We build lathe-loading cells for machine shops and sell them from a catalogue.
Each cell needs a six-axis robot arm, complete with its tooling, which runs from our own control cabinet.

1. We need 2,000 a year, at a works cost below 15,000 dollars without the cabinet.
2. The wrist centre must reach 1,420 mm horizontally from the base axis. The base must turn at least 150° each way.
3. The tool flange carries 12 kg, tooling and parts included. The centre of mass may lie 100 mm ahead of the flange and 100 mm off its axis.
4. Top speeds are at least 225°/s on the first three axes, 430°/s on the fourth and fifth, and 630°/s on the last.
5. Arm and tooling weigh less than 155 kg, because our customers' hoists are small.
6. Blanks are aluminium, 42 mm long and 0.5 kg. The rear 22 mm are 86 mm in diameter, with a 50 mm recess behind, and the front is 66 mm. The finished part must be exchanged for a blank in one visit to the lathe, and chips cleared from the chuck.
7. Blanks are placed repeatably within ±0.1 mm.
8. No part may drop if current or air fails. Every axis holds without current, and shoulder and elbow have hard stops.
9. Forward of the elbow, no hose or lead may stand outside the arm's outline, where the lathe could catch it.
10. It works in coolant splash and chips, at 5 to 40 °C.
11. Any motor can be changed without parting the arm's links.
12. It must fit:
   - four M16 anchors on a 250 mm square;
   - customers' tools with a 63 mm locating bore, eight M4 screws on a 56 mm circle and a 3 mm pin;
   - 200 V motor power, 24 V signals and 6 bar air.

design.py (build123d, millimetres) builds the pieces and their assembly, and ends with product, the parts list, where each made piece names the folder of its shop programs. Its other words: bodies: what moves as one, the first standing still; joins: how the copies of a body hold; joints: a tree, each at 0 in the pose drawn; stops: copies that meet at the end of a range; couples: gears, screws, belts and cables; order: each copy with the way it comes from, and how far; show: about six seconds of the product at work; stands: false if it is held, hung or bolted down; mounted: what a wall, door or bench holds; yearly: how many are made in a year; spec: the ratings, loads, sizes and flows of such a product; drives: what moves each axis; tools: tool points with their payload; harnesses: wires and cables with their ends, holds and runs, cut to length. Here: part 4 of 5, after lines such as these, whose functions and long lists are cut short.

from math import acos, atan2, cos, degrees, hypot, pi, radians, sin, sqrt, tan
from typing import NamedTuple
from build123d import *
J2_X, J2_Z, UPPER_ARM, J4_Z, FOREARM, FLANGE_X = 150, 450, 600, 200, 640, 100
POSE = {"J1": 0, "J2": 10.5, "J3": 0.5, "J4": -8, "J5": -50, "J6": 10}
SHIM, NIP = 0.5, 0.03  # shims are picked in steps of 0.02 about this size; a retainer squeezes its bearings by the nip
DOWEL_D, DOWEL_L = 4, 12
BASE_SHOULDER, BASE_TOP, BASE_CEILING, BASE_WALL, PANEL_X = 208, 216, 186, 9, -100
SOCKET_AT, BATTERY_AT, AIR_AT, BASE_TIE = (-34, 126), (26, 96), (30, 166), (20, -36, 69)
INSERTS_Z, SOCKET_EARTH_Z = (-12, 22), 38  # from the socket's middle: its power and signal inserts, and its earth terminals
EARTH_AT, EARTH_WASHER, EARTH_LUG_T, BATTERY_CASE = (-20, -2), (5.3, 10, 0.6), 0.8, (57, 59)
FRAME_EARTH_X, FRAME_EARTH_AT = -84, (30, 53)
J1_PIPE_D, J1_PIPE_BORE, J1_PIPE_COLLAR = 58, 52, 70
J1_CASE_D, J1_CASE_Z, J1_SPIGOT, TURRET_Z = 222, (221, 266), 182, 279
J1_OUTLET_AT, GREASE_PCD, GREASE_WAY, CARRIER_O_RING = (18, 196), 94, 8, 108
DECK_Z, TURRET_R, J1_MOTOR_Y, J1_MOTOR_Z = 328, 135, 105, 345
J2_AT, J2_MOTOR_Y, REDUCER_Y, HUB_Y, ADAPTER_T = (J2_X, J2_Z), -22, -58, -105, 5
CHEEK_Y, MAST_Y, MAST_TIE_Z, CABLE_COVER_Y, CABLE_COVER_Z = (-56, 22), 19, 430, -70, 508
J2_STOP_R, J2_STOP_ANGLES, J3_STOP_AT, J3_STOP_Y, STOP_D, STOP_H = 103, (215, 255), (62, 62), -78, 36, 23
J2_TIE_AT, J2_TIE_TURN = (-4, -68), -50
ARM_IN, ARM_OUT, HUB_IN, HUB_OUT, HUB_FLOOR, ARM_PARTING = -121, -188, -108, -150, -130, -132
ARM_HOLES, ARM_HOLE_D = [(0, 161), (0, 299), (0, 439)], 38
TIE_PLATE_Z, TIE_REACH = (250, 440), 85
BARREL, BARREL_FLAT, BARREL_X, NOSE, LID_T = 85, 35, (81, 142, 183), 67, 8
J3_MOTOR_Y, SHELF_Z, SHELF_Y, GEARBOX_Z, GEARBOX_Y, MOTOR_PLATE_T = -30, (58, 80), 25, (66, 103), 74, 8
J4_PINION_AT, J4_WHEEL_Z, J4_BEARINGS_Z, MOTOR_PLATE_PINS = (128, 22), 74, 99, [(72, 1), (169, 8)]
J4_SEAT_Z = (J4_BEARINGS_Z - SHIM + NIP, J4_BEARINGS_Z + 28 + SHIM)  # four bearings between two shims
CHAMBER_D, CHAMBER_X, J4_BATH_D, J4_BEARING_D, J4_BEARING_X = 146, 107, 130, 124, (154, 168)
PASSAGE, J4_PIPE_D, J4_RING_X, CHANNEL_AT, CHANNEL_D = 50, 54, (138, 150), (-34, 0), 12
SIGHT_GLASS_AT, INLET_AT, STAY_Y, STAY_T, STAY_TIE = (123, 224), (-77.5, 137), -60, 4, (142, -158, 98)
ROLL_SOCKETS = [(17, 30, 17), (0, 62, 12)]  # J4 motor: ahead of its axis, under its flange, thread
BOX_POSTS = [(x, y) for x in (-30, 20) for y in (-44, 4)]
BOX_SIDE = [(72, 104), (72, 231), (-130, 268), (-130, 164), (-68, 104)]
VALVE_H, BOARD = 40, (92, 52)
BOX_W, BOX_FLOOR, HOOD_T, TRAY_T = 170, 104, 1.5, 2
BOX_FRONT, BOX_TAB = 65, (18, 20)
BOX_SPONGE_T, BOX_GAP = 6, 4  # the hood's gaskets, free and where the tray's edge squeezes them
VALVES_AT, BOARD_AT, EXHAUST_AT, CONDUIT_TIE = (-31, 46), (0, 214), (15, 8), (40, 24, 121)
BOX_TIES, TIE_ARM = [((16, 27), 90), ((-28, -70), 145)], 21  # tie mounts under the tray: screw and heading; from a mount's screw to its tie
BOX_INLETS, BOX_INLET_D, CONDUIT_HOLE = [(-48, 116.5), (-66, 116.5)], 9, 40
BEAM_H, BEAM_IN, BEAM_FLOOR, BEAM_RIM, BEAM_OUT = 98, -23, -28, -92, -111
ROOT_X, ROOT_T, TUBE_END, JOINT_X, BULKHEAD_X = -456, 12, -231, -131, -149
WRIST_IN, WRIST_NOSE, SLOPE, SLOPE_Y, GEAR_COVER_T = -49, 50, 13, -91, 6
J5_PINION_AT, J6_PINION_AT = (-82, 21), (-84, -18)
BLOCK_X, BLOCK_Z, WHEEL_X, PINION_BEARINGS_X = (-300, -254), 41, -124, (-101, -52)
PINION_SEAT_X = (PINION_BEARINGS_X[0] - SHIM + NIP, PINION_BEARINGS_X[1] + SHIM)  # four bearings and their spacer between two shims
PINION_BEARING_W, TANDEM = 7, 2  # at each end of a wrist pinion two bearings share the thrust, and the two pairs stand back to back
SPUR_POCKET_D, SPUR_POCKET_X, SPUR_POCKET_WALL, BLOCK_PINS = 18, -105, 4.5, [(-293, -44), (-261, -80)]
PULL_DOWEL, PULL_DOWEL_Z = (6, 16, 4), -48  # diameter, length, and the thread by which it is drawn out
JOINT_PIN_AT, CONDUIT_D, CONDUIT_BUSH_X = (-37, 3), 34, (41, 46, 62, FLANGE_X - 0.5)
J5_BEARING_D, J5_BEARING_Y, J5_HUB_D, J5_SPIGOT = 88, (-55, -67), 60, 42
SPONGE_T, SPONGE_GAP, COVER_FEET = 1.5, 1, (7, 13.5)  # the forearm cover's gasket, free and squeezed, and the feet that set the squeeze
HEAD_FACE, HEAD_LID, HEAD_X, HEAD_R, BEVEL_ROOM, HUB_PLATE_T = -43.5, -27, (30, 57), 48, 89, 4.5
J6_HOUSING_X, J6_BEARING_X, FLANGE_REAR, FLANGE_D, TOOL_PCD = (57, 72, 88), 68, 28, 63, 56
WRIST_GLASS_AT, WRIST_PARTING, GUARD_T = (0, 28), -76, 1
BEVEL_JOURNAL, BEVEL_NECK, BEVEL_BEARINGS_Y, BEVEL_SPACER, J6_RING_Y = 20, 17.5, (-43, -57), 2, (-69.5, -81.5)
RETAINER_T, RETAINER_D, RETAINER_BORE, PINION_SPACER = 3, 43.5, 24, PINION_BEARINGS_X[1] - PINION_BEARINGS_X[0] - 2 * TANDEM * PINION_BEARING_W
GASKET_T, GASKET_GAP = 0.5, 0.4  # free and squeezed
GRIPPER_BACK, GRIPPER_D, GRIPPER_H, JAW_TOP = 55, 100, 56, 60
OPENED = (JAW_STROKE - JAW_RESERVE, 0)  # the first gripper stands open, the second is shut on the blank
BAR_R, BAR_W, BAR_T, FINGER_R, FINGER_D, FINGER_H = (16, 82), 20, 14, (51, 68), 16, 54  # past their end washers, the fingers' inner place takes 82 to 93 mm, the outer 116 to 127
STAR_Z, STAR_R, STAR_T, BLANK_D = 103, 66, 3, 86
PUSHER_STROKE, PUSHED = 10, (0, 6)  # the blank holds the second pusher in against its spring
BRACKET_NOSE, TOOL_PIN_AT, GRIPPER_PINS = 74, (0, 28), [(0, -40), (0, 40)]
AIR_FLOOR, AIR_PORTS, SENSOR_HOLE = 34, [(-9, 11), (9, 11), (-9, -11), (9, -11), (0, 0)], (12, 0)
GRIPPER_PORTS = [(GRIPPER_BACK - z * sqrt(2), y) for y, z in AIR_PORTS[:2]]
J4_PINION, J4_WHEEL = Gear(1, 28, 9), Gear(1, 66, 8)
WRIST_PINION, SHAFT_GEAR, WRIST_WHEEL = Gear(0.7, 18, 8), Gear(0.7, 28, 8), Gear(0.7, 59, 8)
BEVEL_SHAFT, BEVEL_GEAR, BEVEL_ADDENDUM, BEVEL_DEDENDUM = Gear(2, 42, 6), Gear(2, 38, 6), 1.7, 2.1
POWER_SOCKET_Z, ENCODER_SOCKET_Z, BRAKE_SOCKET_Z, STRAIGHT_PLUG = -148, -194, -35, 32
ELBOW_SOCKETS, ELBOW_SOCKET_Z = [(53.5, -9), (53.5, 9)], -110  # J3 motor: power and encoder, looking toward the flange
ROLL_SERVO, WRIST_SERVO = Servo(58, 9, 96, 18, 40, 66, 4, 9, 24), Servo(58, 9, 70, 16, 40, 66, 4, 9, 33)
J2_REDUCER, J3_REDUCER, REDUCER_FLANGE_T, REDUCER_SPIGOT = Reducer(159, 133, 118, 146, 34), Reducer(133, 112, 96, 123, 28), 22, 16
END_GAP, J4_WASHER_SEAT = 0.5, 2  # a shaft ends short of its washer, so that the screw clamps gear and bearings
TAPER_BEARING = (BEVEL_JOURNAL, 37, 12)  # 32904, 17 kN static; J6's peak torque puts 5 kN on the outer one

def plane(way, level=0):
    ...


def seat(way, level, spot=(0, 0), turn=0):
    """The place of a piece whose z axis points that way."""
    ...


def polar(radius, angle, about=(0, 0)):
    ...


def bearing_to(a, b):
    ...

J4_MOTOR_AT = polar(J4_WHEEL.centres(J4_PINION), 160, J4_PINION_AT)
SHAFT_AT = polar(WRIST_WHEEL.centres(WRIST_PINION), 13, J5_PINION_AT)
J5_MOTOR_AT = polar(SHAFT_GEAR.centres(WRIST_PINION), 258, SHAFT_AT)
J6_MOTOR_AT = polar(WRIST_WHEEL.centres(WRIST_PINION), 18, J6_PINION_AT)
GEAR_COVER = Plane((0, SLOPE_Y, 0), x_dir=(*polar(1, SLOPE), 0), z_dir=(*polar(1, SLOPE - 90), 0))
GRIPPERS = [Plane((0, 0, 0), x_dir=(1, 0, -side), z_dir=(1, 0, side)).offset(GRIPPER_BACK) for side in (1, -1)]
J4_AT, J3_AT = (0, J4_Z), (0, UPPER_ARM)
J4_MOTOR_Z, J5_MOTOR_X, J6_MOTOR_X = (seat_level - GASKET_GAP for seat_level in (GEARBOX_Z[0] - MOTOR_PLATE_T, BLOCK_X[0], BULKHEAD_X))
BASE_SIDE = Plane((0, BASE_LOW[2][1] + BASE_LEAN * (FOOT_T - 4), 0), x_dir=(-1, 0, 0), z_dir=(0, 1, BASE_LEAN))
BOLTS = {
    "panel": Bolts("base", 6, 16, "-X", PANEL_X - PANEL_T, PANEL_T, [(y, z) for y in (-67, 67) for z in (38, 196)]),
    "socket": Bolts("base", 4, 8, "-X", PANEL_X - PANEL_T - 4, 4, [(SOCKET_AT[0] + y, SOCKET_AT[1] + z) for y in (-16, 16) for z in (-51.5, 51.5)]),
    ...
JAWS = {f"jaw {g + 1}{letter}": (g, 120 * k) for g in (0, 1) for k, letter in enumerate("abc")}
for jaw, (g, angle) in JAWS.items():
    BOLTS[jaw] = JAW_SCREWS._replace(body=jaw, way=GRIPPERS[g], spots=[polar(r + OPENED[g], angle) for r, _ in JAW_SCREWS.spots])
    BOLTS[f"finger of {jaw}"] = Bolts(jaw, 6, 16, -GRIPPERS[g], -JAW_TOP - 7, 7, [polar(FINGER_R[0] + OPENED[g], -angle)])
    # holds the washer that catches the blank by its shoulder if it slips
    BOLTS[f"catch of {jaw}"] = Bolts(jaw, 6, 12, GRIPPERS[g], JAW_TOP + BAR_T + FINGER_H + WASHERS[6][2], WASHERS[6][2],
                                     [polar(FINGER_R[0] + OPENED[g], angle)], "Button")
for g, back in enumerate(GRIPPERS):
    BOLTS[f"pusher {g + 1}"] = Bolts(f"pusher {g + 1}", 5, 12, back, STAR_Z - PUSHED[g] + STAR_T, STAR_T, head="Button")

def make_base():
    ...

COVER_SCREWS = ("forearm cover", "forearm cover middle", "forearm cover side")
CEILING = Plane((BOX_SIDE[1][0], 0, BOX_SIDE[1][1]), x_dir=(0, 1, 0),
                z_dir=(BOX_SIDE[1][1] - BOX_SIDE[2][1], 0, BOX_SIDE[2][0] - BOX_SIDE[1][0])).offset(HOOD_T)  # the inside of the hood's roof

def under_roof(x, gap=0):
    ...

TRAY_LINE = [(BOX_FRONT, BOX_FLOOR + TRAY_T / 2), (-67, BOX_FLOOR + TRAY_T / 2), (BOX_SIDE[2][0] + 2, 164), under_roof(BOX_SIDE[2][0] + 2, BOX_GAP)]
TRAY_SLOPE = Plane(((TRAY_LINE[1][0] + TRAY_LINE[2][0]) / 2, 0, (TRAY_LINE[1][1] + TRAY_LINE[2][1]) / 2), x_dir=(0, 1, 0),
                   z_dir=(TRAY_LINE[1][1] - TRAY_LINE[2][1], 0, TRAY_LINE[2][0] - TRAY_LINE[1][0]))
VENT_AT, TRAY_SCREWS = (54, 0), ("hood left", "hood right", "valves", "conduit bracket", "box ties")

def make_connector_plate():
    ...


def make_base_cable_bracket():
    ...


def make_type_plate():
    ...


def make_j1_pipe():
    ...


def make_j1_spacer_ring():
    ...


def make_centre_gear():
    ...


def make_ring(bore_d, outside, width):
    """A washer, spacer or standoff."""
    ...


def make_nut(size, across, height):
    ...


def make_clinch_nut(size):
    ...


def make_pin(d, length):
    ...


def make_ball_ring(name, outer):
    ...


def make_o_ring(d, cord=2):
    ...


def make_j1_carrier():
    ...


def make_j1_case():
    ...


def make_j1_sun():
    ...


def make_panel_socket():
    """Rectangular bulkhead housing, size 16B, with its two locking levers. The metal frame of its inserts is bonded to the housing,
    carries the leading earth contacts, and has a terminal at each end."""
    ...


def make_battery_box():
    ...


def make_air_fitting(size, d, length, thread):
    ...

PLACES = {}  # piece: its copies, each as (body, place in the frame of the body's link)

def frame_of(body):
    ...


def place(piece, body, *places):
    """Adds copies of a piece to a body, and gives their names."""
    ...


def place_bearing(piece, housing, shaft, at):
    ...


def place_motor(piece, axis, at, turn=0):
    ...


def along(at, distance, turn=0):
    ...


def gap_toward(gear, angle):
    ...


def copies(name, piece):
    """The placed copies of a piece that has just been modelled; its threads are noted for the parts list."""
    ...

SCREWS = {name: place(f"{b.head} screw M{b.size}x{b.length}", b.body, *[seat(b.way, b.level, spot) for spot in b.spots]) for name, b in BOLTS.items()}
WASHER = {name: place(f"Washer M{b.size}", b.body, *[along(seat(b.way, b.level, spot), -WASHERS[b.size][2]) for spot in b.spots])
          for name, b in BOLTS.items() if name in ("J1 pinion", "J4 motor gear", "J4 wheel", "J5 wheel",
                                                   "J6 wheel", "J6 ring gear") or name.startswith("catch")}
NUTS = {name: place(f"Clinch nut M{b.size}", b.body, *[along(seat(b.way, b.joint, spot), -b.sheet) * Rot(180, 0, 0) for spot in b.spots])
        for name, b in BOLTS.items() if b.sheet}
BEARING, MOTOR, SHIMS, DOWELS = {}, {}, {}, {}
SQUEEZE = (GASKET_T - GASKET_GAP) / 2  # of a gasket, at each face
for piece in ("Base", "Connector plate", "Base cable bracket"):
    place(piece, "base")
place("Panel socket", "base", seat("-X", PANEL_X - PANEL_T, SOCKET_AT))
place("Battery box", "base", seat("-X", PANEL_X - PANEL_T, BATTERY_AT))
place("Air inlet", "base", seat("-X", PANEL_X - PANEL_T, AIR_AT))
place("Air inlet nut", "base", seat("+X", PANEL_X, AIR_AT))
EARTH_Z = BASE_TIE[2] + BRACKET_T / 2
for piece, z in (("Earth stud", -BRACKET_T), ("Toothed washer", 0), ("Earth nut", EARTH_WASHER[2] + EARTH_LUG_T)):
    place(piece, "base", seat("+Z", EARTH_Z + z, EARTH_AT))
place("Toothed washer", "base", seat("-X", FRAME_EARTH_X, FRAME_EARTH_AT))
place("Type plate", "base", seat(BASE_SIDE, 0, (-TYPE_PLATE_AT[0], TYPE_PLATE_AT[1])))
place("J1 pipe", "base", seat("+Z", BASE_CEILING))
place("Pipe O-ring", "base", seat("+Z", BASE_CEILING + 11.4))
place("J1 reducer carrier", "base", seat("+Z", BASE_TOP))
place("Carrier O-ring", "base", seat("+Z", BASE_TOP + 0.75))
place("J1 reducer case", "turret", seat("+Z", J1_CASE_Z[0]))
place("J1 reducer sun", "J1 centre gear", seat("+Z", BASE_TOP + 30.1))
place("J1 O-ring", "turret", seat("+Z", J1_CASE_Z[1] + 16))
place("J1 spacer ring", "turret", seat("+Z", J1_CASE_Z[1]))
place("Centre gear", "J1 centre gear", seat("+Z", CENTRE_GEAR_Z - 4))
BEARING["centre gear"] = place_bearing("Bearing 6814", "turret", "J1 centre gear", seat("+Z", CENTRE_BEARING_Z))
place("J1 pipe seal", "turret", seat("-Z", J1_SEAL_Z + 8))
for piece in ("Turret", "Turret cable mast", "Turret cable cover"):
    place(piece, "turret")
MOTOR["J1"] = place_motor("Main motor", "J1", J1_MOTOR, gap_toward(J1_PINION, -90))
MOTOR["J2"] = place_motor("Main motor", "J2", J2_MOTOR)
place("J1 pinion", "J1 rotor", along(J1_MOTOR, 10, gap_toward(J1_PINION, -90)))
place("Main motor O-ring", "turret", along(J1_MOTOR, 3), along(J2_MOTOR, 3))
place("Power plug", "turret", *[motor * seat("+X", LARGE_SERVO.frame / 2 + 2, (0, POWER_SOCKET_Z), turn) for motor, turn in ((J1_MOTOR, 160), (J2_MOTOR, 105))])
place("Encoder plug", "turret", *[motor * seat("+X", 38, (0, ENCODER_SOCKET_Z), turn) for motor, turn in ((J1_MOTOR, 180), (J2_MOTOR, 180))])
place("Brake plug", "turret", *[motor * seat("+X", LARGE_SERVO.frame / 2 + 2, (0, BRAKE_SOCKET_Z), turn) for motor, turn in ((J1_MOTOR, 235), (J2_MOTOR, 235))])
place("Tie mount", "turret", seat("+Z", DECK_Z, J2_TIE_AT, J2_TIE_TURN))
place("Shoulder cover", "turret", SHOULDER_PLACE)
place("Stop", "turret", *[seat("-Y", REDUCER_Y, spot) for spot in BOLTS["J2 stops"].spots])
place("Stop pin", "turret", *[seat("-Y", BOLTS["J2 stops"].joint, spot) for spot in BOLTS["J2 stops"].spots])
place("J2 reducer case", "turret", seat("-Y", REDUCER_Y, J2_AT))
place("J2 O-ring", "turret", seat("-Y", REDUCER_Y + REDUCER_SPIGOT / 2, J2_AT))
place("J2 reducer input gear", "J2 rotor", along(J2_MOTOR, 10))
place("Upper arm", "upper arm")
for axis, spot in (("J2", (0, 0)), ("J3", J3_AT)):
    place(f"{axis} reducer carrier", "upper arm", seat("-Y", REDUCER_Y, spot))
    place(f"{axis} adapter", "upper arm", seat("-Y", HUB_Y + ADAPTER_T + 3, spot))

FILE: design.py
place("Hole plug", "upper arm", *[seat("+Y", ARM_IN - 10, spot) for spot in ARM_HOLES])
place("Tie plate", "upper arm", *[seat("-Y", ARM_OUT, (0, z), turn) for z, turn in zip(TIE_PLATE_Z, (180, 0))])
J3_MOTOR = seat("-Y", J3_MOTOR_Y, turn=180)
MOTOR["J3"] = place_motor("J3 motor", "J3", J3_MOTOR)
for piece, spot in zip(("J3 power plug", "J3 encoder plug"), ELBOW_SOCKETS):
    place(piece, "elbow", J3_MOTOR * seat("+Z", ELBOW_SOCKET_Z, spot))
place("J3 motor O-ring", "elbow", along(J3_MOTOR, 3))
place("J3 reducer input gear", "J3 rotor", along(J3_MOTOR, 10))
place("J3 reducer case", "elbow", seat("-Y", REDUCER_Y))
place("J3 O-ring", "elbow", seat("-Y", REDUCER_Y + REDUCER_SPIGOT / 2))
place("Stop", "elbow", seat("-Y", J3_STOP_Y, J3_STOP_AT))
place("Stop pin", "elbow", seat("-Y", BOLTS["J3 stop"].joint, J3_STOP_AT))

# elbow and J4
for piece in ("Elbow housing", "Chamber lid", "J4 motor plate", "Elbow cover", "Elbow cable stay", "Valve box tray", "Valve box hood", "Conduit bracket",
              "Inlet plate"):
    place(piece, "elbow")
place("Sight glass", "elbow", seat("+Y", BARREL, SIGHT_GLASS_AT))
place("Inlet grommet", "elbow", seat("+X", BARREL_X[0], INLET_AT))
J4_MOTOR, J4_MESH = seat("+Z", J4_MOTOR_Z, J4_MOTOR_AT, 90), bearing_to(J4_MOTOR_AT, J4_PINION_AT)
MOTOR["J4"] = place_motor("J4 motor", "J4", J4_MOTOR, J4_MESH - 90)
place("Motor gasket", "elbow", along(J4_MOTOR, -SQUEEZE))
place("J4 gearbox gasket", "elbow", seat("+Z", GEARBOX_Z[0] - SQUEEZE))
place("J4 retainer", "elbow", seat("+Z", J4_SEAT_Z[0] - RETAINER_T))
DOWELS["motor plate"] = place("Dowel", "elbow", *[seat("+Z", GEARBOX_Z[0] - DOWEL_L / 2, spot) for spot in MOTOR_PLATE_PINS])
# At each hypoid pinion the first shim sets the mounting distance, and the second the retainer's nip.
SHIMS["J4 pinion"] = place("Shim ring", "elbow", *[seat("-Z", z, J4_PINION_AT) for z in (J4_SEAT_Z[1], J4_BEARINGS_Z)])
place("J4 motor gear", "J4 rotor", along(J4_MOTOR, 5, J4_MESH - 90))
for piece, (ahead, under, _) in zip(("J4 power plug", "J4 encoder plug"), ROLL_SOCKETS):
    place(piece, "elbow", J4_MOTOR * seat("+X", ROLL_SERVO.frame / 2 + 2, (-ahead, -under)))
J4_SHAFT = seat("+Z", J4_WHEEL_Z, J4_PINION_AT, gap_toward(J4_WHEEL, J4_MESH + 180))
place("J4 spur wheel", "J4 pinion", J4_SHAFT)
place("J4 hypoid pinion", "J4 pinion", along(J4_SHAFT, J4_WASHER_SEAT + END_GAP))
for k in range(4):
    BEARING[f"J4 pinion {k}"] = place_bearing("Bearing 7902", "elbow", "J4 pinion", seat("+Z", J4_BEARINGS_Z + 21 - 7 * k, J4_PINION_AT))
SPIRAL_X = (BARREL_X[0] + CHAMBER_X) / 2
J4_AXIS = seat("+X", -FOREARM)  # in the forearm's frame, measured as in the elbow's
place("J4 bearing outer ring", "elbow", seat("+X", J4_BEARING_X[0], J4_AT))
for piece, x in (("J4 bearing inner ring", J4_BEARING_X[0]), ("J4 hypoid ring gear", J4_RING_X[0]), ("J4 sleeve", CHAMBER_X), ("J4 pipe", BARREL_X[0] - LID_T)):
    place(piece, "forearm", along(J4_AXIS, x))
place("J4 ring shim", "forearm", along(J4_AXIS, J4_RING_X[1] - SHIM))
place("Channel liner", "forearm", seat("+X", CHAMBER_X - FOREARM, CHANNEL_AT))
place("Outlet clamp", "forearm", along(J4_AXIS, SPIRAL_X))
place("J4 front seal", "elbow", seat("-X", BARREL_X[2] - 2, J4_AT))
place("J4 rear seal", "elbow", seat("+X", CHAMBER_X + 3, J4_AT))
place("Lid seal", "elbow", seat("+X", BARREL_X[0] - LID_T + 1, J4_AT))

# valve box
place("Box post", "elbow", *[seat("+Z", SHELF_Z[1], spot) for spot in BOX_POSTS])
place("Valve block", "elbow", seat("+Z", BOX_FLOOR + TRAY_T, VALVES_AT))
place("Standoff", "elbow", *[seat("+X", TRAY_LINE[2][0] - TRAY_T / 2, spot) for spot in BOLTS["board"].spots])
place("Valve board", "elbow", seat("+X", BOLTS["board"].joint, BOARD_AT))
place("Exhaust vent", "elbow", seat(TRAY_SLOPE, TRAY_T / 2, VENT_AT))
place("Vent nut", "elbow", seat(TRAY_SLOPE, -TRAY_T / 2 - 6, VENT_AT))
for piece, spots in (("Conduit grommet", [J4_AT]), ("Box grommet", BOX_INLETS)):
    place(piece, "elbow", *[seat("+X", BOX_FRONT - TRAY_T / 2 - 2, spot) for spot in spots])
place("Tie mount", "elbow", *[seat("-Z", BOX_FLOOR, spot, -turn) for spot, turn in BOX_TIES])
BOX_GASKETS = [*place("Box side gasket", "elbow", *[seat("-Y", y) for y in (BOX_W / 2 - HOOD_T, BOX_SPONGE_T + HOOD_T - BOX_W / 2)]),
               *place("Box roof gasket", "elbow", *[CEILING.shift_origin((x, 0, z)).location for x, z in map(under_roof, (BOX_FRONT, BOX_SIDE[2][0] + 5))])]

# forearm: J5 and J6 motors, spur stages and hypoid pinions
for piece in ("Forearm rear case", "Forearm front case", "Forearm cover", "Conduit guard", "J5 gear block"):
    place(piece, "forearm")
place("Forearm gasket", "forearm", seat("-Y", BEAM_RIM + (SPONGE_T + SPONGE_GAP) / 2))
place("Joint pin", "forearm", seat("+X", JOINT_X - DOWEL_L / 2, JOINT_PIN_AT))
DOWELS["gear block"] = place("Pull dowel", "forearm", *[seat("+Z", PULL_DOWEL_Z, spot) for spot in BLOCK_PINS])
place("Wrist gear cover", "forearm", GEAR_COVER.location)
place("Gear cover gasket", "forearm", seat(GEAR_COVER, SQUEEZE - GASKET_T))
place("Motor gasket", "forearm", seat("+X", J5_MOTOR_X - SQUEEZE, J5_MOTOR_AT), seat("+X", J6_MOTOR_X - SQUEEZE, J6_MOTOR_AT))
place("Wrist retainer", "forearm", seat("+X", PINION_SEAT_X[0] - RETAINER_T))
place("Sight glass", "forearm", seat(GEAR_COVER, GEAR_COVER_T, WRIST_GLASS_AT))
MOTOR["J5"] = place_motor("Wrist motor", "J5", seat("+X", J5_MOTOR_X, J5_MOTOR_AT, 180), bearing_to(J5_MOTOR_AT, SHAFT_AT) - 180)
MOTOR["J6"] = place_motor("Wrist motor", "J6", seat("+X", J6_MOTOR_X, J6_MOTOR_AT, 180), bearing_to(J6_MOTOR_AT, J6_PINION_AT) - 180)
DRIVE_SHAFT = seat("+X", BLOCK_X[0] + 25, SHAFT_AT)
place("Drive shaft", "drive shaft", along(DRIVE_SHAFT, 0, bearing_to(SHAFT_AT, J5_PINION_AT)))
place("Drive shaft gear", "drive shaft", along(DRIVE_SHAFT, 0, gap_toward(SHAFT_GEAR, bearing_to(SHAFT_AT, J5_MOTOR_AT))))
BEARING["shaft rear"] = place_bearing("Bearing 688", "forearm", "drive shaft", along(DRIVE_SHAFT, 9))
BEARING["shaft front"] = place_bearing("Bearing 6802", "forearm", "drive shaft", seat("+X", BULKHEAD_X + 8, SHAFT_AT))
place("Shaft rear seal", "forearm", seat("-X", BLOCK_X[1], SHAFT_AT))
place("Shaft front seal", "forearm", seat("+X", BULKHEAD_X + 3, SHAFT_AT))
for axis, spot, driver in (("J5", J5_PINION_AT, SHAFT_AT), ("J6", J6_PINION_AT, J6_MOTOR_AT)):
    body, shaft = f"{axis} pinion", seat("+X", WHEEL_X, spot, gap_toward(WRIST_WHEEL, bearing_to(spot, driver)))
    place("Wrist spur wheel", body, along(shaft, 17) * Rot(180, 0, 0) if axis == "J5" else shaft)  # turned over, the two wheels pass each other
    place(f"{axis} hypoid pinion", body, along(shaft, END_GAP))
    SHIMS[body] = place("Shim ring", "forearm", *[seat("-X", x, spot) for x in (PINION_SEAT_X[1], PINION_BEARINGS_X[0])])
    place("Pinion collar", body, along(shaft, 17))
    for piece, owner in (("Bearing spacer", "forearm"), ("Pinion spacer", body)):
        place(piece, owner, seat("+X", PINION_BEARINGS_X[0] + TANDEM * PINION_BEARING_W, spot))
    for end, x in (("front", PINION_BEARINGS_X[1]), ("rear", PINION_BEARINGS_X[0] + TANDEM * PINION_BEARING_W)):
        for k in range(TANDEM):
            BEARING[f"{body} {end} {k}"] = place_bearing("Bearing 7902", "forearm", body, seat("+X", x - (k + 1) * PINION_BEARING_W, spot))

# wrist
place("J5 seal", "forearm", seat("-Y", WRIST_IN - 0.5))
place("J5 bearing outer ring", "forearm", seat("-Y", J5_BEARING_Y[0]))
place("J5 bearing inner ring", "head", seat("-Y", J5_BEARING_Y[0]))
place("J5 ring shim", "head", seat("-Y", J5_BEARING_Y[1]))
place("J5 hypoid ring gear", "head", seat("-Y", J5_BEARING_Y[1] - SHIM))
place("J5 hub", "head", seat("-Y", HEAD_FACE + 1.5))
place("Wrist head", "head")
BEVEL_AXIS = seat("-Y", 0, turn=-POSE["J6"] * BEVEL_GEAR.teeth / BEVEL_SHAFT.teeth)
place("Bevel shaft", "bevel shaft", BEVEL_AXIS)

place("J6 hypoid ring gear", "bevel shaft", along(BEVEL_AXIS, -J6_RING_Y[0]))
place("Bevel spacer", "bevel shaft", seat("+Y", BEVEL_BEARINGS_Y[1]))
SHIMS["bevel shaft"] = place("Shim ring", "bevel shaft", *[seat("+Y", y) for y in (BEVEL_BEARINGS_Y[0], J6_RING_Y[0])])
for end, at in (("inner", seat("-Y", BEVEL_BEARINGS_Y[0])), ("outer", seat("+Y", BEVEL_BEARINGS_Y[1] - TAPER_BEARING[2]))):  # back to back
    BEARING[f"bevel {end}"] = place_bearing("Bearing 32904", "head", "bevel shaft", at)
place("J6 rear seal", "head", seat("+X", HEAD_X[0] + 0.8))
place("J6 centring ring", "head", seat("+X", HEAD_X[1] - 4))
place("J6 bearing shim", "head", seat("+X", J6_BEARING_X - SHIM))
place("J6 housing", "head", seat("+X", J6_HOUSING_X[0]))
place("J6 bearing outer ring", "head", seat("+X", J6_BEARING_X))
place("J6 front seal", "head", seat("-X", J6_HOUSING_X[2] - 0.5))
J6_AXIS = seat("+X", -FLANGE_X)  # in the tool's frame, measured as in the head's
place("J6 bearing inner ring", "tool", along(J6_AXIS, J6_BEARING_X))
place("Flange", "tool", along(J6_AXIS, FLANGE_REAR))
place("Bevel gear", "tool", along(J6_AXIS, 0, gap_toward(BEVEL_GEAR, 180)))
place("Bevel gear shim", "tool", along(J6_AXIS, J6_BEARING_X - SHIM))
place("Conduit bush", "tool", along(J6_AXIS, CONDUIT_BUSH_X[0]))
place("Wear ring", "tool", along(J6_AXIS, FLANGE_REAR - 3))

# tool
place("Gripper bracket", "tool")
place("Hose fitting", "tool", *[seat("-X", AIR_FLOOR, spot) for spot in AIR_PORTS])
place("Tool pin", "tool", seat("+X", -4, TOOL_PIN_AT))
place("Blow tube", "tool", seat("-Y", 0, (BRACKET_NOSE - 10, 0)))
for g, back in enumerate(GRIPPERS):
    place("Gripper body", "tool", back.location)
    place("Gripper plunger", f"pusher {g + 1}", seat(back, -PUSHED[g]))
    place("Pusher star", f"pusher {g + 1}", seat(back, STAR_Z - PUSHED[g]))
    place("Port O-ring", "tool", *[seat(back, 0.6, spot) for spot in GRIPPER_PORTS])
    place("Gripper pin", "tool", *[seat(back, -7, spot) for spot in GRIPPER_PINS])
for jaw, (g, angle) in JAWS.items():
    place("Gripper jaw", jaw, seat(GRIPPERS[g], 0, polar(OPENED[g], angle), angle))
    place("Jaw bar", jaw, seat(GRIPPERS[g], JAW_TOP, polar(OPENED[g], angle), angle))
    place("Finger", jaw, seat(GRIPPERS[g], JAW_TOP + BAR_T, polar(FINGER_R[0] + OPENED[g], angle)))
place("Workpiece", "blank", seat(GRIPPERS[1], STAR_Z - PUSHED[1] + STAR_T))


def point(link, *at):
    return [round(v, 3) for v in (frame_of(link) * Pos(*at)).position]


def heading(link, way):
    toward = Vector(way).normalized() if isinstance(way, tuple) else plane(way).z_dir
    return [round(v, 6) for v in (frame_of(link) * Pos(toward)).position - frame_of(link).position]


# ================================================================ order of assembly
def put(link, way, *steps, travel=200):
    """Steps that all come from one way; each is a copy or a list of copies."""
    return [{"put": [step] if isinstance(step, str) else step, "from": heading(link, way), "travel": travel} for step in steps]


def screw_in(*names):
    return [step for name in names for step in
            put(BOLTS[name].body, BOLTS[name].way, *([WASHER[name]] if name in WASHER else []), SCREWS[name], travel=BOLTS[name].length + 30)]


def clinch(*names):
    return [step for name in names for step in put(BOLTS[name].body, -plane(BOLTS[name].way), NUTS[name], travel=20)]


def group(name, first, *steps):
    return [{"group": name, "steps": [{"put": [first] if isinstance(first, str) else first}, *[step for some in steps for step in some]]}]


def fit_group(link, way, name, first, *steps, travel=250):
    return group(name, first, *steps) + put(link, way, f"@{name}", travel=travel)


def moves(*legs, link="forearm"):
    """A way out in several straight moves."""
    return [[v * length for v in heading(link, way)] for way, length in legs]


def drop_and_slide(name, slide):
    """Into the forearm from its open side, then forward onto the seat."""
    return [{"put": [f"@{name}"], "path": moves(("-X", slide), ("-Y", 120))}]


def between_shims(link, way, name, steps):
    return put(link, way, SHIMS[name][0]) + steps + put(link, way, SHIMS[name][1])


def wrist_pinion(axis, n):
    name = f"{axis} pinion"
    front, rear = ([BEARING[f"{name} {end} {k}"] for k in range(TANDEM)] for end in ("front", "rear"))
    bearings = put("forearm", "-X", *front, [f"Bearing spacer-{n}", f"Pinion spacer-{n}"], *rear)
    return between_shims("forearm", "-X", name, fit_group("forearm", "-X", name, f"{axis} hypoid pinion-1", bearings))


def gripper(g):
    back, jaws = GRIPPERS[g], [(jaw, n + 1) for n, jaw in enumerate(JAWS) if JAWS[jaw][0] == g]
    steps = put("tool", back, [f"{piece}-{2 * g + n}" for piece in ("Gripper pin", "Port O-ring") for n in (1, 2)])
    steps += fit_group("tool", back, f"gripper {g + 1}", [f"Gripper body-{g + 1}", f"Gripper plunger-{g + 1}", *[f"Gripper jaw-{n}" for _, n in jaws]])
    steps += screw_in(f"gripper {g + 1}")
    for jaw, n in jaws:
        steps += fit_group("tool", back, jaw, f"Jaw bar-{n}", put("tool", back, f"Finger-{n}"), screw_in(f"finger of {jaw}")) + screw_in(jaw)
    return steps + put("tool", back, f"Pusher star-{g + 1}") + screw_in(f"pusher {g + 1}")


ORDER = [
    {"put": ["Base-1"]}, *put("base", BASE_SIDE, "Type plate-1"),
    # J1
    *fit_group("base", "+Z", "J1 pipe", "J1 pipe-1", put("base", "-Z", "Pipe O-ring-1")), *put("base", "+Z", "Carrier O-ring-1"),
    *fit_group("base", "+Z", "J1 reducer", ["J1 reducer carrier-1", "J1 reducer case-1", "J1 reducer sun-1"]), *screw_in("J1 carrier"),
    *put("base", "+Z", "J1 spacer ring-1", "J1 O-ring-1", "Centre gear-1"), *screw_in("centre gear"),
    *put("base", "+Z", BEARING["centre gear"], "Turret-1"), *screw_in("turret", "J1 plug", "J1 inlet", "J1 outlet"), *put("base", "+Z", "J1 pipe seal-1"),
    *fit_group("turret", "+Z", "J1 motor", MOTOR["J1"], put("turret", "-Z", "Main motor O-ring-1", "J1 pinion-1"), screw_in("J1 pinion")),
         *screw_in("J1 motor"),
    *fit_group("turret", "+Z", "mast", "Turret cable mast-1", clinch("shoulder cover", "cable cover"), travel=300),
    *put("turret", "+Z", "Tie mount-1"), *screw_in("J2 tie"), *put("turret", "-Y", "Turret cable cover-1"), *screw_in("turret bracket", "cable cover"),
    # J2
    *fit_group("turret", "-Y", "J2 reducer", ["J2 reducer case-1", "J2 reducer carrier-1"], put("turret", "+Y", "J2 O-ring-1")), *screw_in("J2 case"),
    *put("turret", "-Y", ["Stop-1", "Stop-2"], ["Stop pin-1", "Stop pin-2"]), *screw_in("J2 stops"),
    *put("turret", "-Y", "J2 adapter-1", "Upper arm-1"), *screw_in("J2 hub"),
    *fit_group("turret", "+Y", "J2 motor", MOTOR["J2"], put("turret", "-Y", "Main motor O-ring-2", "J2 reducer input gear-1"), screw_in("J2 input"),
               travel=350),
    *screw_in("J2 motor", "J2 inlet"), *put("upper arm", "+Y", ["Hole plug-1", "Hole plug-2", "Hole plug-3"]),
    *put("upper arm", "-Y", ["Tie plate-1", "Tie plate-2"]), *screw_in("tie plates", "hub plugs"),
    # the elbow with J4 and the J3 reducer, built on the bench
    *fit_group("elbow", "+Y", "elbow", "Elbow housing-1",
               put("elbow", "-X", ["J4 bearing outer ring-1", "J4 bearing inner ring-1"]), screw_in("J4 bearing"),
               put("elbow", "-X", "J4 ring shim-1", "J4 hypoid ring gear-1", "J4 rear seal-1", "J4 sleeve-1"), screw_in("J4 ring gear"),
               put("elbow", "-X", "Channel liner-1"),
               fit_group("elbow", "-X", "J4 pipe", "J4 pipe-1", put("elbow", "+X", "Outlet clamp-1")),
               put("elbow", "+X", "J4 front seal-1"), put("elbow", "+Y", "Sight glass-1"),
               between_shims("elbow", "-Z", "J4 pinion", fit_group("elbow", "-Z", "J4 pinion", "J4 hypoid pinion-1",
                                                                   put("elbow", "-Z", *[BEARING[f"J4 pinion {k}"] for k in range(4)]))),
               put("elbow", "-Z", "J4 retainer-1"), screw_in("J4 retainer"), put("elbow", "-Z", "J4 spur wheel-1"), screw_in("J4 wheel"),
               put("elbow", "-Z", DOWELS["motor plate"], "J4 gearbox gasket-1", "J4 motor plate-1"), screw_in("motor plate", "J4 drain", "J4 filler", "J3 inlet"),
               fit_group("elbow", "-Z", "J4 motor", MOTOR["J4"], put("elbow", "+Z", "J4 motor gear-1", "Motor gasket-1"), screw_in("J4 motor gear")),
               screw_in("J4 motor", "J4 motor short"),
               fit_group("elbow", "-Y", "J3 reducer", ["J3 reducer case-1", "J3 reducer carrier-1"], put("elbow", "+Y", "J3 O-ring-1")), screw_in("J3 case"),
               put("elbow", "-Y", "J3 adapter-1", "Stop-3", "Stop pin-3", "Elbow cable stay-1"), screw_in("J3 stop", "elbow stay")),
    *screw_in("J3 hub"),
    *fit_group("elbow", "+Y", "J3 motor", MOTOR["J3"], put("elbow", "-Y", "J3 motor O-ring-1", "J3 reducer input gear-1"), screw_in("J3 input")),
         *screw_in("J3 motor"),
    # forearm
    *put("forearm", "+X", "Forearm rear case-1"),
    *[{"put": [screw], "path": moves(("+X", 40), ("-Y", 100)) if y < BEAM_FLOOR else moves(("+X", 250), ("+Y", 100))}
      for screw, (y, _) in zip(SCREWS["forearm root"], BOLTS["forearm root"].spots)],
    *put("forearm", "+X", "Shaft front seal-1", BEARING["shaft front"], "Joint pin-1"),
    *group("J6 motor", MOTOR["J6"], put("forearm", "+X", "Motor gasket-3")), *drop_and_slide("J6 motor", 35),
    {"put": SCREWS["J6 motor"], "path": moves(("-X", 105), ("-Y", 120))},
    *group("J5 drive", "J5 gear block-1", put("forearm", "-X", BEARING["shaft rear"]), put("forearm", "+X", "Shaft rear seal-1", "Drive shaft-1"),
           put("forearm", "-X", "Drive shaft gear-1", "Motor gasket-2"), fit_group("forearm", "-X", "J5 motor", MOTOR["J5"]), screw_in("J5 motor")),
    *drop_and_slide("J5 drive", 46), *put("forearm", "-Z", DOWELS["gear block"], travel=30), *screw_in("gear block"),
    *put("forearm", "+Y", "Conduit guard-1"), *screw_in("guard", "tube"),
    # the wrist, built on the bench
    *fit_group("forearm", "+X", "wrist", "Forearm front case-1",
               put("forearm", "-Y", "J5 seal-1", ["J5 bearing outer ring-1", "J5 bearing inner ring-1"]), screw_in("J5 bearing"),
               put("head", "+Y", "J5 hub-1"), put("head", "-Y", "J5 ring shim-1", "J5 hypoid ring gear-1"), screw_in("J5 ring gear"),
               put("head", "-Y", BEARING["bevel outer"]), put("head", "+Y", "Bevel spacer-1", BEARING["bevel inner"], SHIMS["bevel shaft"][0], "Bevel shaft-1"),
               put("head", "-Y", SHIMS["bevel shaft"][1], "J6 hypoid ring gear-1"), screw_in("J6 ring gear"),
               wrist_pinion("J5", 1), wrist_pinion("J6", 2), put("forearm", "-X", "Wrist retainer-1"), screw_in("wrist retainer"),
               put("forearm", "-X", ["Pinion collar-1", "Pinion collar-2"], "Wrist spur wheel-1", "Wrist spur wheel-2"), screw_in("J5 wheel", "J6 wheel"),
               put("forearm", GEAR_COVER, "Gear cover gasket-1", "Wrist gear cover-1", "Sight glass-2"), screw_in("gear cover", "wrist plugs")),
    *screw_in("forearm joint", "forearm joint outer"),
    # the head, which would stand in the way of those screws
    *put("head", "+Y", "Wrist head-1"), *screw_in("head"), *put("head", "+X", "J6 rear seal-1"),
    *fit_group("head", "+X", "flange", "J6 housing-1", put("head", "-X", ["J6 bearing outer ring-1", "J6 bearing inner ring-1"]),
               put("head", "-X", "J6 bearing shim-1", "J6 centring ring-1"),
               put("head", "+X", "Flange-1", "J6 front seal-1"), put("head", "-X", "Bevel gear shim-1", "Bevel gear-1")),
    *screw_in("J6 housing"), *put("head", "-X", "Wear ring-1", travel=110), *put("head", "+X", "Conduit bush-1"),
    # plugs and connector plate, with the harness
    *put("turret", "-X", "Power plug-1", "Encoder plug-1", "Brake plug-1"), {"put": ["Brake plug-2"], "path": moves(("-Z", 15), ("+Y", 250), link="turret")},
    *put("turret", "-Z", "Power plug-2", "Encoder plug-2", travel=100), *put("elbow", "-Y", "J3 power plug-1", "J3 encoder plug-1", travel=20),
    *put("base", "-X", "Toothed washer-2"), *screw_in("frame earth"),
    *fit_group("base", "-X", "panel", "Connector plate-1", put("base", "-X", "Panel socket-1", "Battery box-1", "Air inlet-1"),
               put("base", "+X", "Air inlet nut-1"),
               fit_group("base", "+X", "cable bracket", "Base cable bracket-1", clinch("base bracket"), put("base", "-Z", "Earth stud-1")),
               screw_in("socket", "battery box", "base bracket"), put("base", "+Z", "Toothed washer-1", "Earth nut-1", travel=40)),
    *screw_in("panel"),
    # cable chamber and valve box
    *put("elbow", "-X", "Inlet grommet-1", "Chamber lid-1", "Lid seal-1"), *screw_in("lid"), *put("elbow", "-Y", "Inlet plate-1", travel=30),
    *screw_in("inlet plate"), *put("elbow", "+Z", [f"Box post-{n + 1}" for n in range(4)]),
    *fit_group("elbow", "+Z", "tray", "Valve box tray-1", clinch(*TRAY_SCREWS),
               put("elbow", "+X", ["Box grommet-1", "Box grommet-2"], "Conduit grommet-1"),
               put("elbow", "-X", [f"Standoff-{n + 1}" for n in range(4)]), [{"put": ["Valve board-1"], "path": moves(("+X", 30), ("+Z", 150), link="elbow")}],
               screw_in("board"), put("elbow", TRAY_SLOPE, "Exhaust vent-1"), put("elbow", -TRAY_SLOPE, "Vent nut-1"),
               put("elbow", "-Z", ["Tie mount-2", "Tie mount-3"]), screw_in("box ties")),
    *screw_in("tray"), *put("elbow", "+Z", "Valve block-1", "Conduit bracket-1"), *screw_in("valves", "conduit bracket"),
    # tool
    *fit_group("tool", "+X", "bracket", "Gripper bracket-1", put("tool", "-X", [f"Hose fitting-{n + 1}" for n in range(len(AIR_PORTS))], "Tool pin-1")),
    *screw_in("bracket"), *put("tool", "+X", "Blow tube-1"), *gripper(0), *gripper(1),
    # covers
    *put("turret", "+Y", "Shoulder cover-1"), *screw_in("shoulder cover", "shoulder cover lug"),
    *put("elbow", "+Y", "Elbow cover-1", "J4 power plug-1", "J4 encoder plug-1"), *screw_in("elbow cover tab", "elbow cover lug"),
    *[{"put": [copy], "path": moves(("-Y", 2), ("-X", 7), ("-Y", 100))} for copy in ("Forearm gasket-1", "Forearm cover-1")],  # under the joint screw's head
    *screw_in(*COVER_SCREWS),
    *fit_group("elbow", "+Z", "hood", "Valve box hood-1", put("elbow", "-Z", BOX_GASKETS[:2], BOX_GASKETS[2:])), *screw_in("hood left", "hood right"),
    *put("tool", GRIPPERS[1], "Workpiece-1"),
    *screw_in(*[f"catch of {jaw}" for jaw in JAWS]),  # the second gripper stands shut here, so its washers follow the blank
]


# ================================================================ wiring
# Everything comes from the controller's cabinet through the panel socket; its stop circuit cuts the amplifier and drops the brakes.
# The cabinet also holds the breaker and the rails' fuses, and its amplifier trips when a motor is overloaded.
#   200 V three-phase, one amplifier channel an axis: J3 5 A, J4 2.5 A, J5 and J6 2 A, each on its six-core power cable;
#     J1 and J2 12.2 A at standstill (8 N m at 0.66 N m an ampere), each on two slim four-core cables side by side, which bear the twist of J1
#   90 V brake output, 0.3 A a brake: the last two cores of the six-core cables, and a cable each for J1 and J2
#   5 V, 0.3 A an encoder, and the twisted serial pair to the axis card: the screened cables, which also bring 6 V from the battery box
#   24 V, 0.5 A, three outputs and two inputs: the seven-core cable to the valve board, which feeds the coils and the jaw sensors
#   earth: from the socket's own leading contact to the six motors, the cable bracket and the base
#   screens: each drain wire goes from its encoder's case to the socket's earthed frame, and on to the cabinet
#   air at 6 bar: from the inlet to the valve block, from there through five hoses in the tool conduit, and back out through the silencer
POWER_CABLES = {"J1": (2, 1.25, 7.6, 12.2), "J2": (2, 1.25, 7.6, 12.2), "J3": (1, 0.75, 7.6, 5), "J4": (1, 0.75, 7.6, 2.5), "J5": (1, 0.25, 4.7, 2),
                "J6": (1, 0.25, 4.7, 2)}  # cables, mm2, across, amps
PHASES, BRAKE_CORES = [("U", "red"), ("V", "white"), ("W", "black")], [("BK+", "yellow"), ("BK-", "blue")]
ENCODER_CORES = [("SD", "white", 0.14, 0.02), ("XSD", "brown", 0.14, 0.02), ("+5V", "red", 0.25, 0.3), ("GND", "black", 0.25, 0.3),
                 ("+6V", "orange", 0.14, 0.001), ("screen", "grey", 0.14, 0)]
SIGNALS = [("+24V", "red"), ("0V", "blue"), ("RO1", "white"), ("RO2", "yellow"), ("RO3", "green"), ("RI1", "grey"), ("RI2", "pink")]
SPLICED = ("PE", "screen", "GND", "+6V")  # behind the panel, the six axes' cores of each meet in a crimp splice


def stop_at(link, at, way, key="out", **words):
    """An end of a harness, or with key "along" a hold."""
    return {**words, "at": point(link, *at), key: heading(link, way)}


def hold(link, at, way, **words):
    return stop_at(link, at, way, "along", **words)


def led(link, *points):
    return [point(link, *at) for at in points]


def drawn_plug(piece, n, on, by, outlet, way):
    link, at = PLACES[piece][n]
    return stop_at(link, (at * Pos(*outlet)).position, Plane(at * seat(way, 0)), on=on, drawn=f"{piece}-{n + 1}", by=by)


def tied_under_box(n):
    spot, turn = BOX_TIES[n]
    return hold("elbow", (*polar(TIE_ARM, turn, spot), BOX_FLOOR - 15), (*polar(1, turn), 0), tie=f"Tie mount-{n + 2}", after="@tray")


# Power insert: 1 to 24 phases, 25 to 36 brakes. Signal insert: 1 to 12 serial pairs, 13 to 18 the encoders' 5 V, 19 their ground, 20 their screens,
# 21 to 27 valves and sensors. Each cable's jacket ends behind its own insert, and its cores go on as tails, each to its contact or its splice.
MOTOR_CABLES, TAILS, PHASE_PINS = [], [], iter(range(1, 25))
for k, (axis, (count, size, across, amps)) in enumerate(POWER_CABLES.items()):
    pins = {"BK+": 25 + 2 * k, "BK-": 26 + 2 * k, "SD": 1 + 2 * k, "XSD": 2 + 2 * k, "+5V": 13 + k}
    power = [*[(*phase, size, amps / count) for phase in PHASES], ("PE", "green-yellow", size, 0)]
    if count > 1:
        cables = [*[("power", 1 + 4 * n, f"4x{size}", across, power) for n in range(count)],
                  ("brake", 1, "2x0.25", 4.2, [(*core, 0.25, 0.3) for core in BRAKE_CORES])]
    else:
        cables = [("power", 1, f"6x{size}", across, power + [(*core, size, 0.3) for core in BRAKE_CORES])]
    for end, first, kind, d, cores in (*cables, ("encoder", 1, "6x0.14 screened", 3.6 if k > 3 else 4.7, ENCODER_CORES)):
        side = "signal" if end == "encoder" else "power"
        MOTOR_CABLES.append({"kind": f"{kind} robot cable", "d": d, "from": f"{side} strip", "to": f"{axis} {end}", "cores": []})
        for pin, (name, colour, mm2, load) in enumerate(cores, first):
            net, tail = name if name in (*SPLICED, "+5V") else f"{axis} {name}", str(len(TAILS) + 1)
            goal = f"{name} splice.1" if name in SPLICED else f"{side} insert.{pins.get(name) or next(PHASE_PINS)}"
            MOTOR_CABLES[-1]["cores"].append([net, tail, str(pin), f"{colour} {mm2} mm2", load])
            TAILS.append([net, goal, f"{side} strip.{tail}", f"{mm2} mm2 {colour} flex", load])

ENDS = {**{f"{name} insert": stop_at("base", (PANEL_X + 4, SOCKET_AT[0], SOCKET_AT[1] + z), "+X", on="Connector plate-1", drawn="Panel socket-1",
                                     by=f"heavy-duty {ways}", amps=amps) for name, z, ways, amps in zip(("power", "signal"), INSERTS_Z, (36, 27), (10, 4))},
        **{f"socket {name}": stop_at("base", (PANEL_X + 4, SOCKET_AT[0], SOCKET_AT[1] + side * SOCKET_EARTH_Z), "+X", on="Panel socket-1", by="ferrule")
           for name, side in (("PE", -1), ("screen", 1))},
        "power strip": hold("base", (-36, BASE_TIE[1], 96), (1, 0, -0.35), by="strip"),
        "signal strip": hold("base", (-68, SOCKET_AT[0], SOCKET_AT[1] + INSERTS_Z[1] - 2), (1, 0, -0.2), by="strip"),
        "PE splice": hold("base", (-66, -18, 84), (-0.1, 1, -0.3), by="splice"),
        "screen splice": hold("base", (-70, -8, 168), "+Y", by="splice"),
        "GND splice": hold("base", (-62, 0, 140), "+Y", by="splice"),
        "+6V splice": hold("base", (-40, 24, 142), (1, 0.6, 0), by="splice"),
        "frame": stop_at("base", (FRAME_EARTH_X - EARTH_WASHER[2], *FRAME_EARTH_AT), "-Y", on=SCREWS["frame earth"][0], by="ring M5", row=heading("base", "-X")),
        "battery": stop_at("base", (PANEL_X + 52, BATTERY_AT[0], BATTERY_AT[1] + 20), "+X", on="Battery box-1", by="lead"),
        "earth": stop_at("base", (*EARTH_AT, EARTH_Z + EARTH_WASHER[2]), "-X", on="Earth stud-1", by="ring M5", row=heading("base", "+Z")),
        "air": stop_at("base", (PANEL_X + 6, *AIR_AT), "+X", on="Air inlet-1", by="fitting"),
        "valve air": stop_at("elbow", (VALVES_AT[0], VALVES_AT[1] - 27, BOX_FLOOR + 14), "-Y", on="Valve block-1", by="fitting", after="Valve block-1"),
        "board": {"board": "Valve board-1", "ref": "J1", "after": "@tray", "fitted_in_place": True}}
for n, axis in enumerate(("J1", "J2")):
    for end, d, on, by in (("power", 23, 0, "M23 8"), ("brake", 12, 0, "M12 2"), ("encoder", 12, 2, "M12 8")):
        ENDS[f"{axis} {end}"] = drawn_plug(f"{end.title()} plug", n, MOTOR[axis][on], by, (1.6 * d, 0, 9 + 0.7 * d), "+X")
for end, side, round_plugs, by in (("power", 1, ("M12 power 6", "M17 6"), "Micro-Fit 2x3"), ("encoder", -1, ("M12 8", "M12 8"), "JST PA 6")):
    for axis, round_plug in zip(("J3", "J4"), round_plugs):
        ENDS[f"{axis} {end}"] = drawn_plug(f"{axis} {end} plug", 0, MOTOR[axis][0], round_plug, (0, 0, STRAIGHT_PLUG), "+Z")
    for axis, x, (y, z) in (("J5", J5_MOTOR_X, J5_MOTOR_AT), ("J6", J6_MOTOR_X, J6_MOTOR_AT)):
        ENDS[f"{axis} {end}"] = stop_at("forearm", (x - WRIST_SERVO.body + 2, y - WRIST_SERVO.frame / 2 - 7, z + 11 * side), "-X", on=MOTOR[axis][0],
                                        by=by, row=heading("forearm", "+Z"), fitted_in_place=True)

SPIRAL_WRAP, SPIRAL_LENGTH = 1170, 1125  # degrees and mm of the flat cable, which winds on and off the J4 pipe like a clock spring
SPIRAL = [(SPIRAL_X, *polar(68 - 34 * angle / SPIRAL_WRAP, 270 + angle, J4_AT)) for angle in range(0, SPIRAL_WRAP, 30)]

HOLDS = {"base": hold("base", (*BASE_TIE[:2], BASE_TIE[2] + 17), "+X", tie="Base cable bracket-1"),
         "mast": hold("turret", (0, MAST_Y - 17, MAST_TIE_Z), "+Z", tie="Turret cable mast-1"),
         "J1 fork": hold("turret", (-48, 0, 488), (-1, 0.35, 0)),
         "J2 fork": hold("turret", (58, 30, 400), (0.4, 0.7, -0.6)),
         "deck": hold("turret", (*polar(TIE_ARM, J2_TIE_TURN, J2_TIE_AT), DECK_Z + 20), (*polar(1, J2_TIE_TURN), 0), tie="Tie mount-1"),
         "arm foot": hold("upper arm", (0, ARM_OUT - 15, TIE_PLATE_Z[0] - TIE_REACH), "+Z", tie="Tie plate-1"),
         "arm top": hold("upper arm", (0, ARM_OUT - 15, TIE_PLATE_Z[1] + TIE_REACH), "+Z", tie="Tie plate-2"),
         "stay": hold("elbow", (*STAY_TIE[:2], STAY_TIE[2] + 14), "+Y", tie="Elbow cable stay-1"),
         "elbow fork": hold("elbow", (45, -70, 90), "-X"),
         "J3 tie": tied_under_box(1),
         "J3 fork": hold("elbow", (-55, -4, 32), (0, 1, -1.1)),
         "under box": tied_under_box(0),
         "J4 fork": hold("elbow", (16, 112, 74), (0.1, 1, -0.7)),
         **{name: hold("elbow", (BOX_FRONT, *spot), "-X", by=f"Box grommet-{n}", after="@tray")
            for n, (name, spot) in enumerate(zip(("air grommet", "signal grommet"), BOX_INLETS), 1)},
         "inlet": hold("elbow", (SPIRAL_X, INLET_AT[0], INLET_AT[1]), "+Y", by="Inlet grommet-1", row=heading("elbow", "+X")),
         "outlet": hold("forearm", (SPIRAL_X - FOREARM, J4_PIPE_D / 2 + 4.5, 0), "+Z", by="Outlet clamp-1", row=heading("forearm", "+X")),
         "wrist fork": hold("forearm", (-420, -70, 0), (0.3, -1, 0)),
         "J6 fork": hold("forearm", (-270, -99, -10), "+X")}
SLEEVE = "white sleeve"
ARM_HARNESS = {
    "name": "Arm", "after": "@panel", "ends": ENDS, "holds": HOLDS,
    "runs": [["power insert", 64, "power strip", 57, "base"], ["power strip", 50, "PE splice", 55, "earth"], ["PE splice", 88, "frame"],
             ["socket PE", 36, "PE splice"], {"via": ["signal insert", 28, "signal strip"], "cover": "twisted"}, ["signal strip", 116, "base"],
             ["signal strip", 50, "screen splice"], ["socket screen", 36, "screen splice"], ["signal strip", 52, "GND splice", 35, "+6V splice", 48, "battery"],
             ["air", 175, *led("base", (-60, 15, 155), (-30, -25, 115)), "base"],
             # the cables lie loose, in a coil that opens and closes with J1 and then straight up the axis
             ["base", 650, *led("base", (72, -30, 84), (102, 15, 72), (76, 72, 60), (14, 76, 66), (-16, 30, 112), (0, 0, 190), (0, 0, 340)), "mast"],
             ["mast", 90, *led("turret", (-10, -2, 470)), "J1 fork"],
             ["J1 fork", 96, *led("turret", (-84, 28, 478)), "J1 power"], ["J1 fork", 122, *led("turret", (-78, 20, 503), (-66, 52, 532)), "J1 encoder"],
             ["J1 fork", 155, *led("turret", (-84, 28, 470), (-88, 65, 430)), "J1 brake"],
             {"via": ["mast", 220, *led("turret", (8, -22, 482), (48, -22, 470)), "J2 fork"], "cover": "ties"},
             ["J2 fork", 135, *led("turret", (90, 45, 368), (122, 52, 357)), "J2 power"], ["J2 fork", 100, *led("turret", (95, 48, 368)), "J2 brake"],
             ["J2 fork", 190, *led("turret", (80, 80, 385), (88, 150, 390)), "J2 encoder"],
             {"via": ["mast", 375, *led("turret", (-15, -25, 484), (-70, -45, 475), (-95, -35, 400), (-45, -35, 355)), "deck",
                      520, *led("turret", (35, -125, 349), (60, -200, 345), (110, -270, 390), (150, -255, 480)), "arm foot", 362, "arm top",
                      450, *led("upper arm", (10, -225, 620)), *led("elbow", (60, -270, 75), (130, -240, 110)), "stay"], "cover": SLEEVE},
             ["stay", 160, *led("elbow", (130, -105, 110), (95, -76, 100)), "elbow fork"],
             ["elbow fork", 94, "J3 tie", 98, *led("elbow", (-60, -36, 76)), "J3 fork"], ["J3 fork", 59, "J3 power"], ["J3 fork", 71, "J3 encoder"],
             ["elbow fork", 165, *led("elbow", (8, -62, 91), (-5, -25, 90)), "under box", 68, "J4 fork"],
             ["J4 fork", 155, *led("elbow", (40, 145, 45), (85, 140, 28)), "J4 power"],
             ["J4 fork", 160, *led("elbow", (32, 142, 35), (68, 138, 0)), "J4 encoder"],
             ["stay", 162, *led("elbow", (136, -95, 110), (105, -55, 113)), "air grommet", 145, *led("elbow", (-15, -42, 120)), "valve air"],
             ["stay", 145, *led("elbow", (132, -100, 110), (100, -70, 113)), "signal grommet", 230, *led("elbow", (-30, -60, 135), (-70, -34, 186)), "board"],
             ["stay", 110, *led("elbow", (118, -122, 126)), "inlet"],
             {"via": ["inlet", SPIRAL_LENGTH, *led("elbow", *SPIRAL), "outlet"], "cover": "bonded"},
             {"via": ["outlet", 253, *led("forearm", (-548, 0, 35), (-548, -30, 17), (-530, -34, 0), (-446, -34, 0)), "wrist fork"], "cover": "ties"},
             ["wrist fork", 60, "J5 power"], ["wrist fork", 59, "J5 encoder"],
             ["wrist fork", 175, *led("forearm", (-390, -97, -14), (-350, -99, -16), (-292, -99, -9)), "J6 fork"], ["J6 fork", 49, "J6 power"],
             ["J6 fork", 54, "J6 encoder"]],
    "wires": [*TAILS, ["+6V", "battery.1", "+6V splice.1", "AWG22 red", 0.01], ["GND", "battery.2", "GND splice.1", "AWG22 black", 0.01],
              ["GND", "signal insert.19", "GND splice.1", "0.5 mm2 black", 1.8],
              *[["screen", end, "screen splice.1", "0.5 mm2 grey"] for end in ("signal insert.20", "socket screen.1")],
              *[["PE", end, "PE splice.1", "2.5 mm2 green-yellow"] for end in ("socket PE.1", "earth.1", "frame.1")]],
    "cables": [*MOTOR_CABLES,
               {"kind": "7x0.25 robot cable", "d": 5.9, "from": "signal insert", "to": "board",
                "cores": [[net, str(20 + pin), str(pin), colour, 0.2] for pin, (net, colour) in enumerate(SIGNALS, 1)]},
               {"kind": "PU hose 6x4", "d": 6, "from": "air", "to": "valve air"}]}

VALVE_TOP = BOX_FLOOR + TRAY_T + VALVE_H
VALVE_PORTS = [(VALVES_AT[0] + x, VALVES_AT[1] + y) for x, y in ((-14, -17), (-4, -17), (-14, 0), (-4, 0), (-14, 17))]
CONDUIT_LOOP = [(34, -26, 141), (0, -54, 143), (-44, -54, 150), (-68, -28, 176), (-48, -4, 198), (0, 0, 200), (50, 0, 200)]
TOOL_HARNESS = {
    "name": "Tool conduit", "after": "Conduit bracket-1",
    "ends": {**{f"valve {n}": stop_at("elbow", (*spot, VALVE_TOP), "+Z", on="Valve block-1", by="fitting") for n, spot in enumerate(VALVE_PORTS, 1)},
             **{f"port {n}": stop_at("tool", (AIR_FLOOR - 12, *spot), "-X", on=f"Hose fitting-{n}", by="fitting") for n, spot in enumerate(AIR_PORTS, 1)},
             **{f"input {n}": {"board": "Valve board-1", "ref": f"J{n + 2}", "keyed": "colour", "fitted_in_place": True} for n in (1, 2)},
             **{f"sensor {n}": stop_at("tool", (at * Pos(54, 0, 17)).position, Plane(at * seat("+X", 0)), on=f"Gripper body-{n}", by="M5 4")
                for n, at in ((1, seat(GRIPPERS[0], 0, turn=265)), (2, seat(GRIPPERS[1], 0, turn=145)))}},
    "holds": {"box": hold("elbow", (*CONDUIT_TIE[:2], CONDUIT_TIE[2] + 20), "-Y", tie="Conduit bracket-1"),
              "flange": hold("tool", (sum(CONDUIT_BUSH_X[1:3]) / 2 - FLANGE_X, 0, 0), "+X", by="Conduit bush-1"),
              "sensor fork": hold("tool", (SENSOR_HOLE[0], -GRIPPER_D / 2 - 6, SENSOR_HOLE[1]), "-Y")},
    "runs": [*[[f"valve {n}", length, *led("elbow", (-12, 66, 186), (28, 66, 162)), "box"] for n, length in enumerate((185, 175, 175, 165, 170), 1)],
             *[[f"input {n}", length, *led("elbow", (-60, 30, 234), (15, 48, 214), (42, 60, 168)), "box"] for n, length in ((1, 270), (2, 255))],
             # The conduit is held in the box only: J4 turns round it, its far end swivels in the flange, and its loop gives J5 the length it needs.
             # Hoses and leads lie loose in it, and share the twist of J4 and J6 over more than a metre.
             {"via": ["box", 960, *led("elbow", *CONDUIT_LOOP),
                      *led("forearm", (-560, 0, 0), (-440, 0, 0), (-340, 0, 3), (-240, 5, 12), (-130, 8, 30), (-40, 4, 20)), "flange"],
              "cover": f"black sleeve {CONDUIT_D}"},
             *[["flange", 115, *led("tool", *[(x, *polar(15, 72 * n + 90 * k)) for k, x in enumerate((-29, -19, -9, 1))]), f"port {n}"] for n in range(1, 6)],
             ["flange", 119, *led("tool", (-8, -6, 0), (SENSOR_HOLE[0], -28, SENSOR_HOLE[1])), "sensor fork"],
             ["sensor fork", 100, "sensor 1"], ["sensor fork", 125, *led("tool", (14, -68, -30), (6, -60, -80)), "sensor 2"]],
    "cables": [*[{"kind": "PU hose 4x2.5", "d": 4, "from": f"valve {n}", "to": f"port {n}"} for n in range(1, 6)],
               *[{"kind": "3x0.14 robot cable", "d": 3.2, "from": f"input {n}", "to": f"sensor {n}",
                  "cores": [["+24VF", "1", "1", "brown", 0.02], ["0V", "2", "3", "blue", 0.02], [f"RI{n}", "3", "4", "black", 0.01]]} for n in (1, 2)]]}
COIL_HARNESS = {
    "name": "Valve coils", "after": "Conduit bracket-1",
    "ends": {"board": {"board": "Valve board-1", "ref": "J2"},
             "coils": stop_at("elbow", (VALVES_AT[0] - 22, VALVES_AT[1], VALVE_TOP - 6), "-X", on="Valve block-1", by="lead", row=heading("elbow", "+Y"))},
    "runs": [["board", 90, "coils"]],
    "wires": [[net, f"board.{pin}", f"coils.{pin}", f"AWG24 {'black' if net == '0V' else 'red'}", 0.05]
              for pin, net in enumerate(("RO1", "0V", "RO2", "0V", "RO3", "0V"), 1)]}
EXHAUST_HARNESS = {
    "name": "Exhaust", "after": "Conduit bracket-1",
    "ends": {"valves": stop_at("elbow", (VALVES_AT[0] + EXHAUST_AT[0], VALVES_AT[1] + EXHAUST_AT[1], VALVE_TOP), "+Z", on="Valve block-1", by="fitting"),
             "silencer": stop_at("elbow", seat(TRAY_SLOPE, TRAY_T / 2 - 9, VENT_AT).position, -TRAY_SLOPE, on="Exhaust vent-1", by="fitting")},
    "runs": [["valves", 105, *led("elbow", (-42, VENT_AT[0], 180)), "silencer"]],
    "cables": [{"kind": "PU hose 6x4", "d": 6, "from": "valves", "to": "silencer"}]}


if __name__ == "__main__":
    assembly = Compound(children=[
        *copies("Clinch nut M5", make_clinch_nut(5)),  # Clinch nut M5
        *copies("Clinch nut M4", make_clinch_nut(4)),  # Clinch nut M4
        *copies("Base", make_base()),  # Base
        *copies("Type plate", make_type_plate()),  # Type plate
        *copies("Connector plate", make_connector_plate()),  # Connector plate
        *copies("Base cable bracket", make_base_cable_bracket()),  # Base cable bracket
        *copies("Panel socket", make_panel_socket()),  # Panel socket
        *copies("Battery box", make_battery_box()),  # Battery box
        *copies("Air inlet", make_air_fitting(8, 16, 24, 10)),  # Air inlet
        *copies("Air inlet nut", make_nut(8, 13, 4)),  # Air inlet nut
        *copies("Earth stud", make_pin(5, 16)),  # Earth stud
        *copies("Toothed washer", make_ring(*EARTH_WASHER)),  # Toothed washer
        *copies("Earth nut", make_nut(5, 8, 4.7)),  # Earth nut
        *copies("J1 pipe", make_j1_pipe()),  # J1 pipe
        *copies("Pipe O-ring", make_o_ring(J1_PIPE_D - 3)),  # Pipe O-ring
        *copies("J1 reducer carrier", make_j1_carrier()),  # J1 reducer carrier
        *copies("Carrier O-ring", make_o_ring(CARRIER_O_RING)),  # Carrier O-ring
        *copies("J1 reducer case", make_j1_case()),  # J1 reducer case
        *copies("J1 reducer sun", make_j1_sun()),  # J1 reducer sun
        *copies("J1 O-ring", make_o_ring(J1_SPIGOT - 3)),  # J1 O-ring
        *copies("J1 spacer ring", make_j1_spacer_ring()),  # J1 spacer ring
        *copies("Centre gear", make_centre_gear()),  # Centre gear
        *copies("Bearing 6814 outer ring", make_ball_ring("6814", outer=True)),  # Bearing 6814 outer ring
        *copies("Bearing 6814 inner ring", make_ball_ring("6814", outer=False)),  # Bearing 6814 inner ring
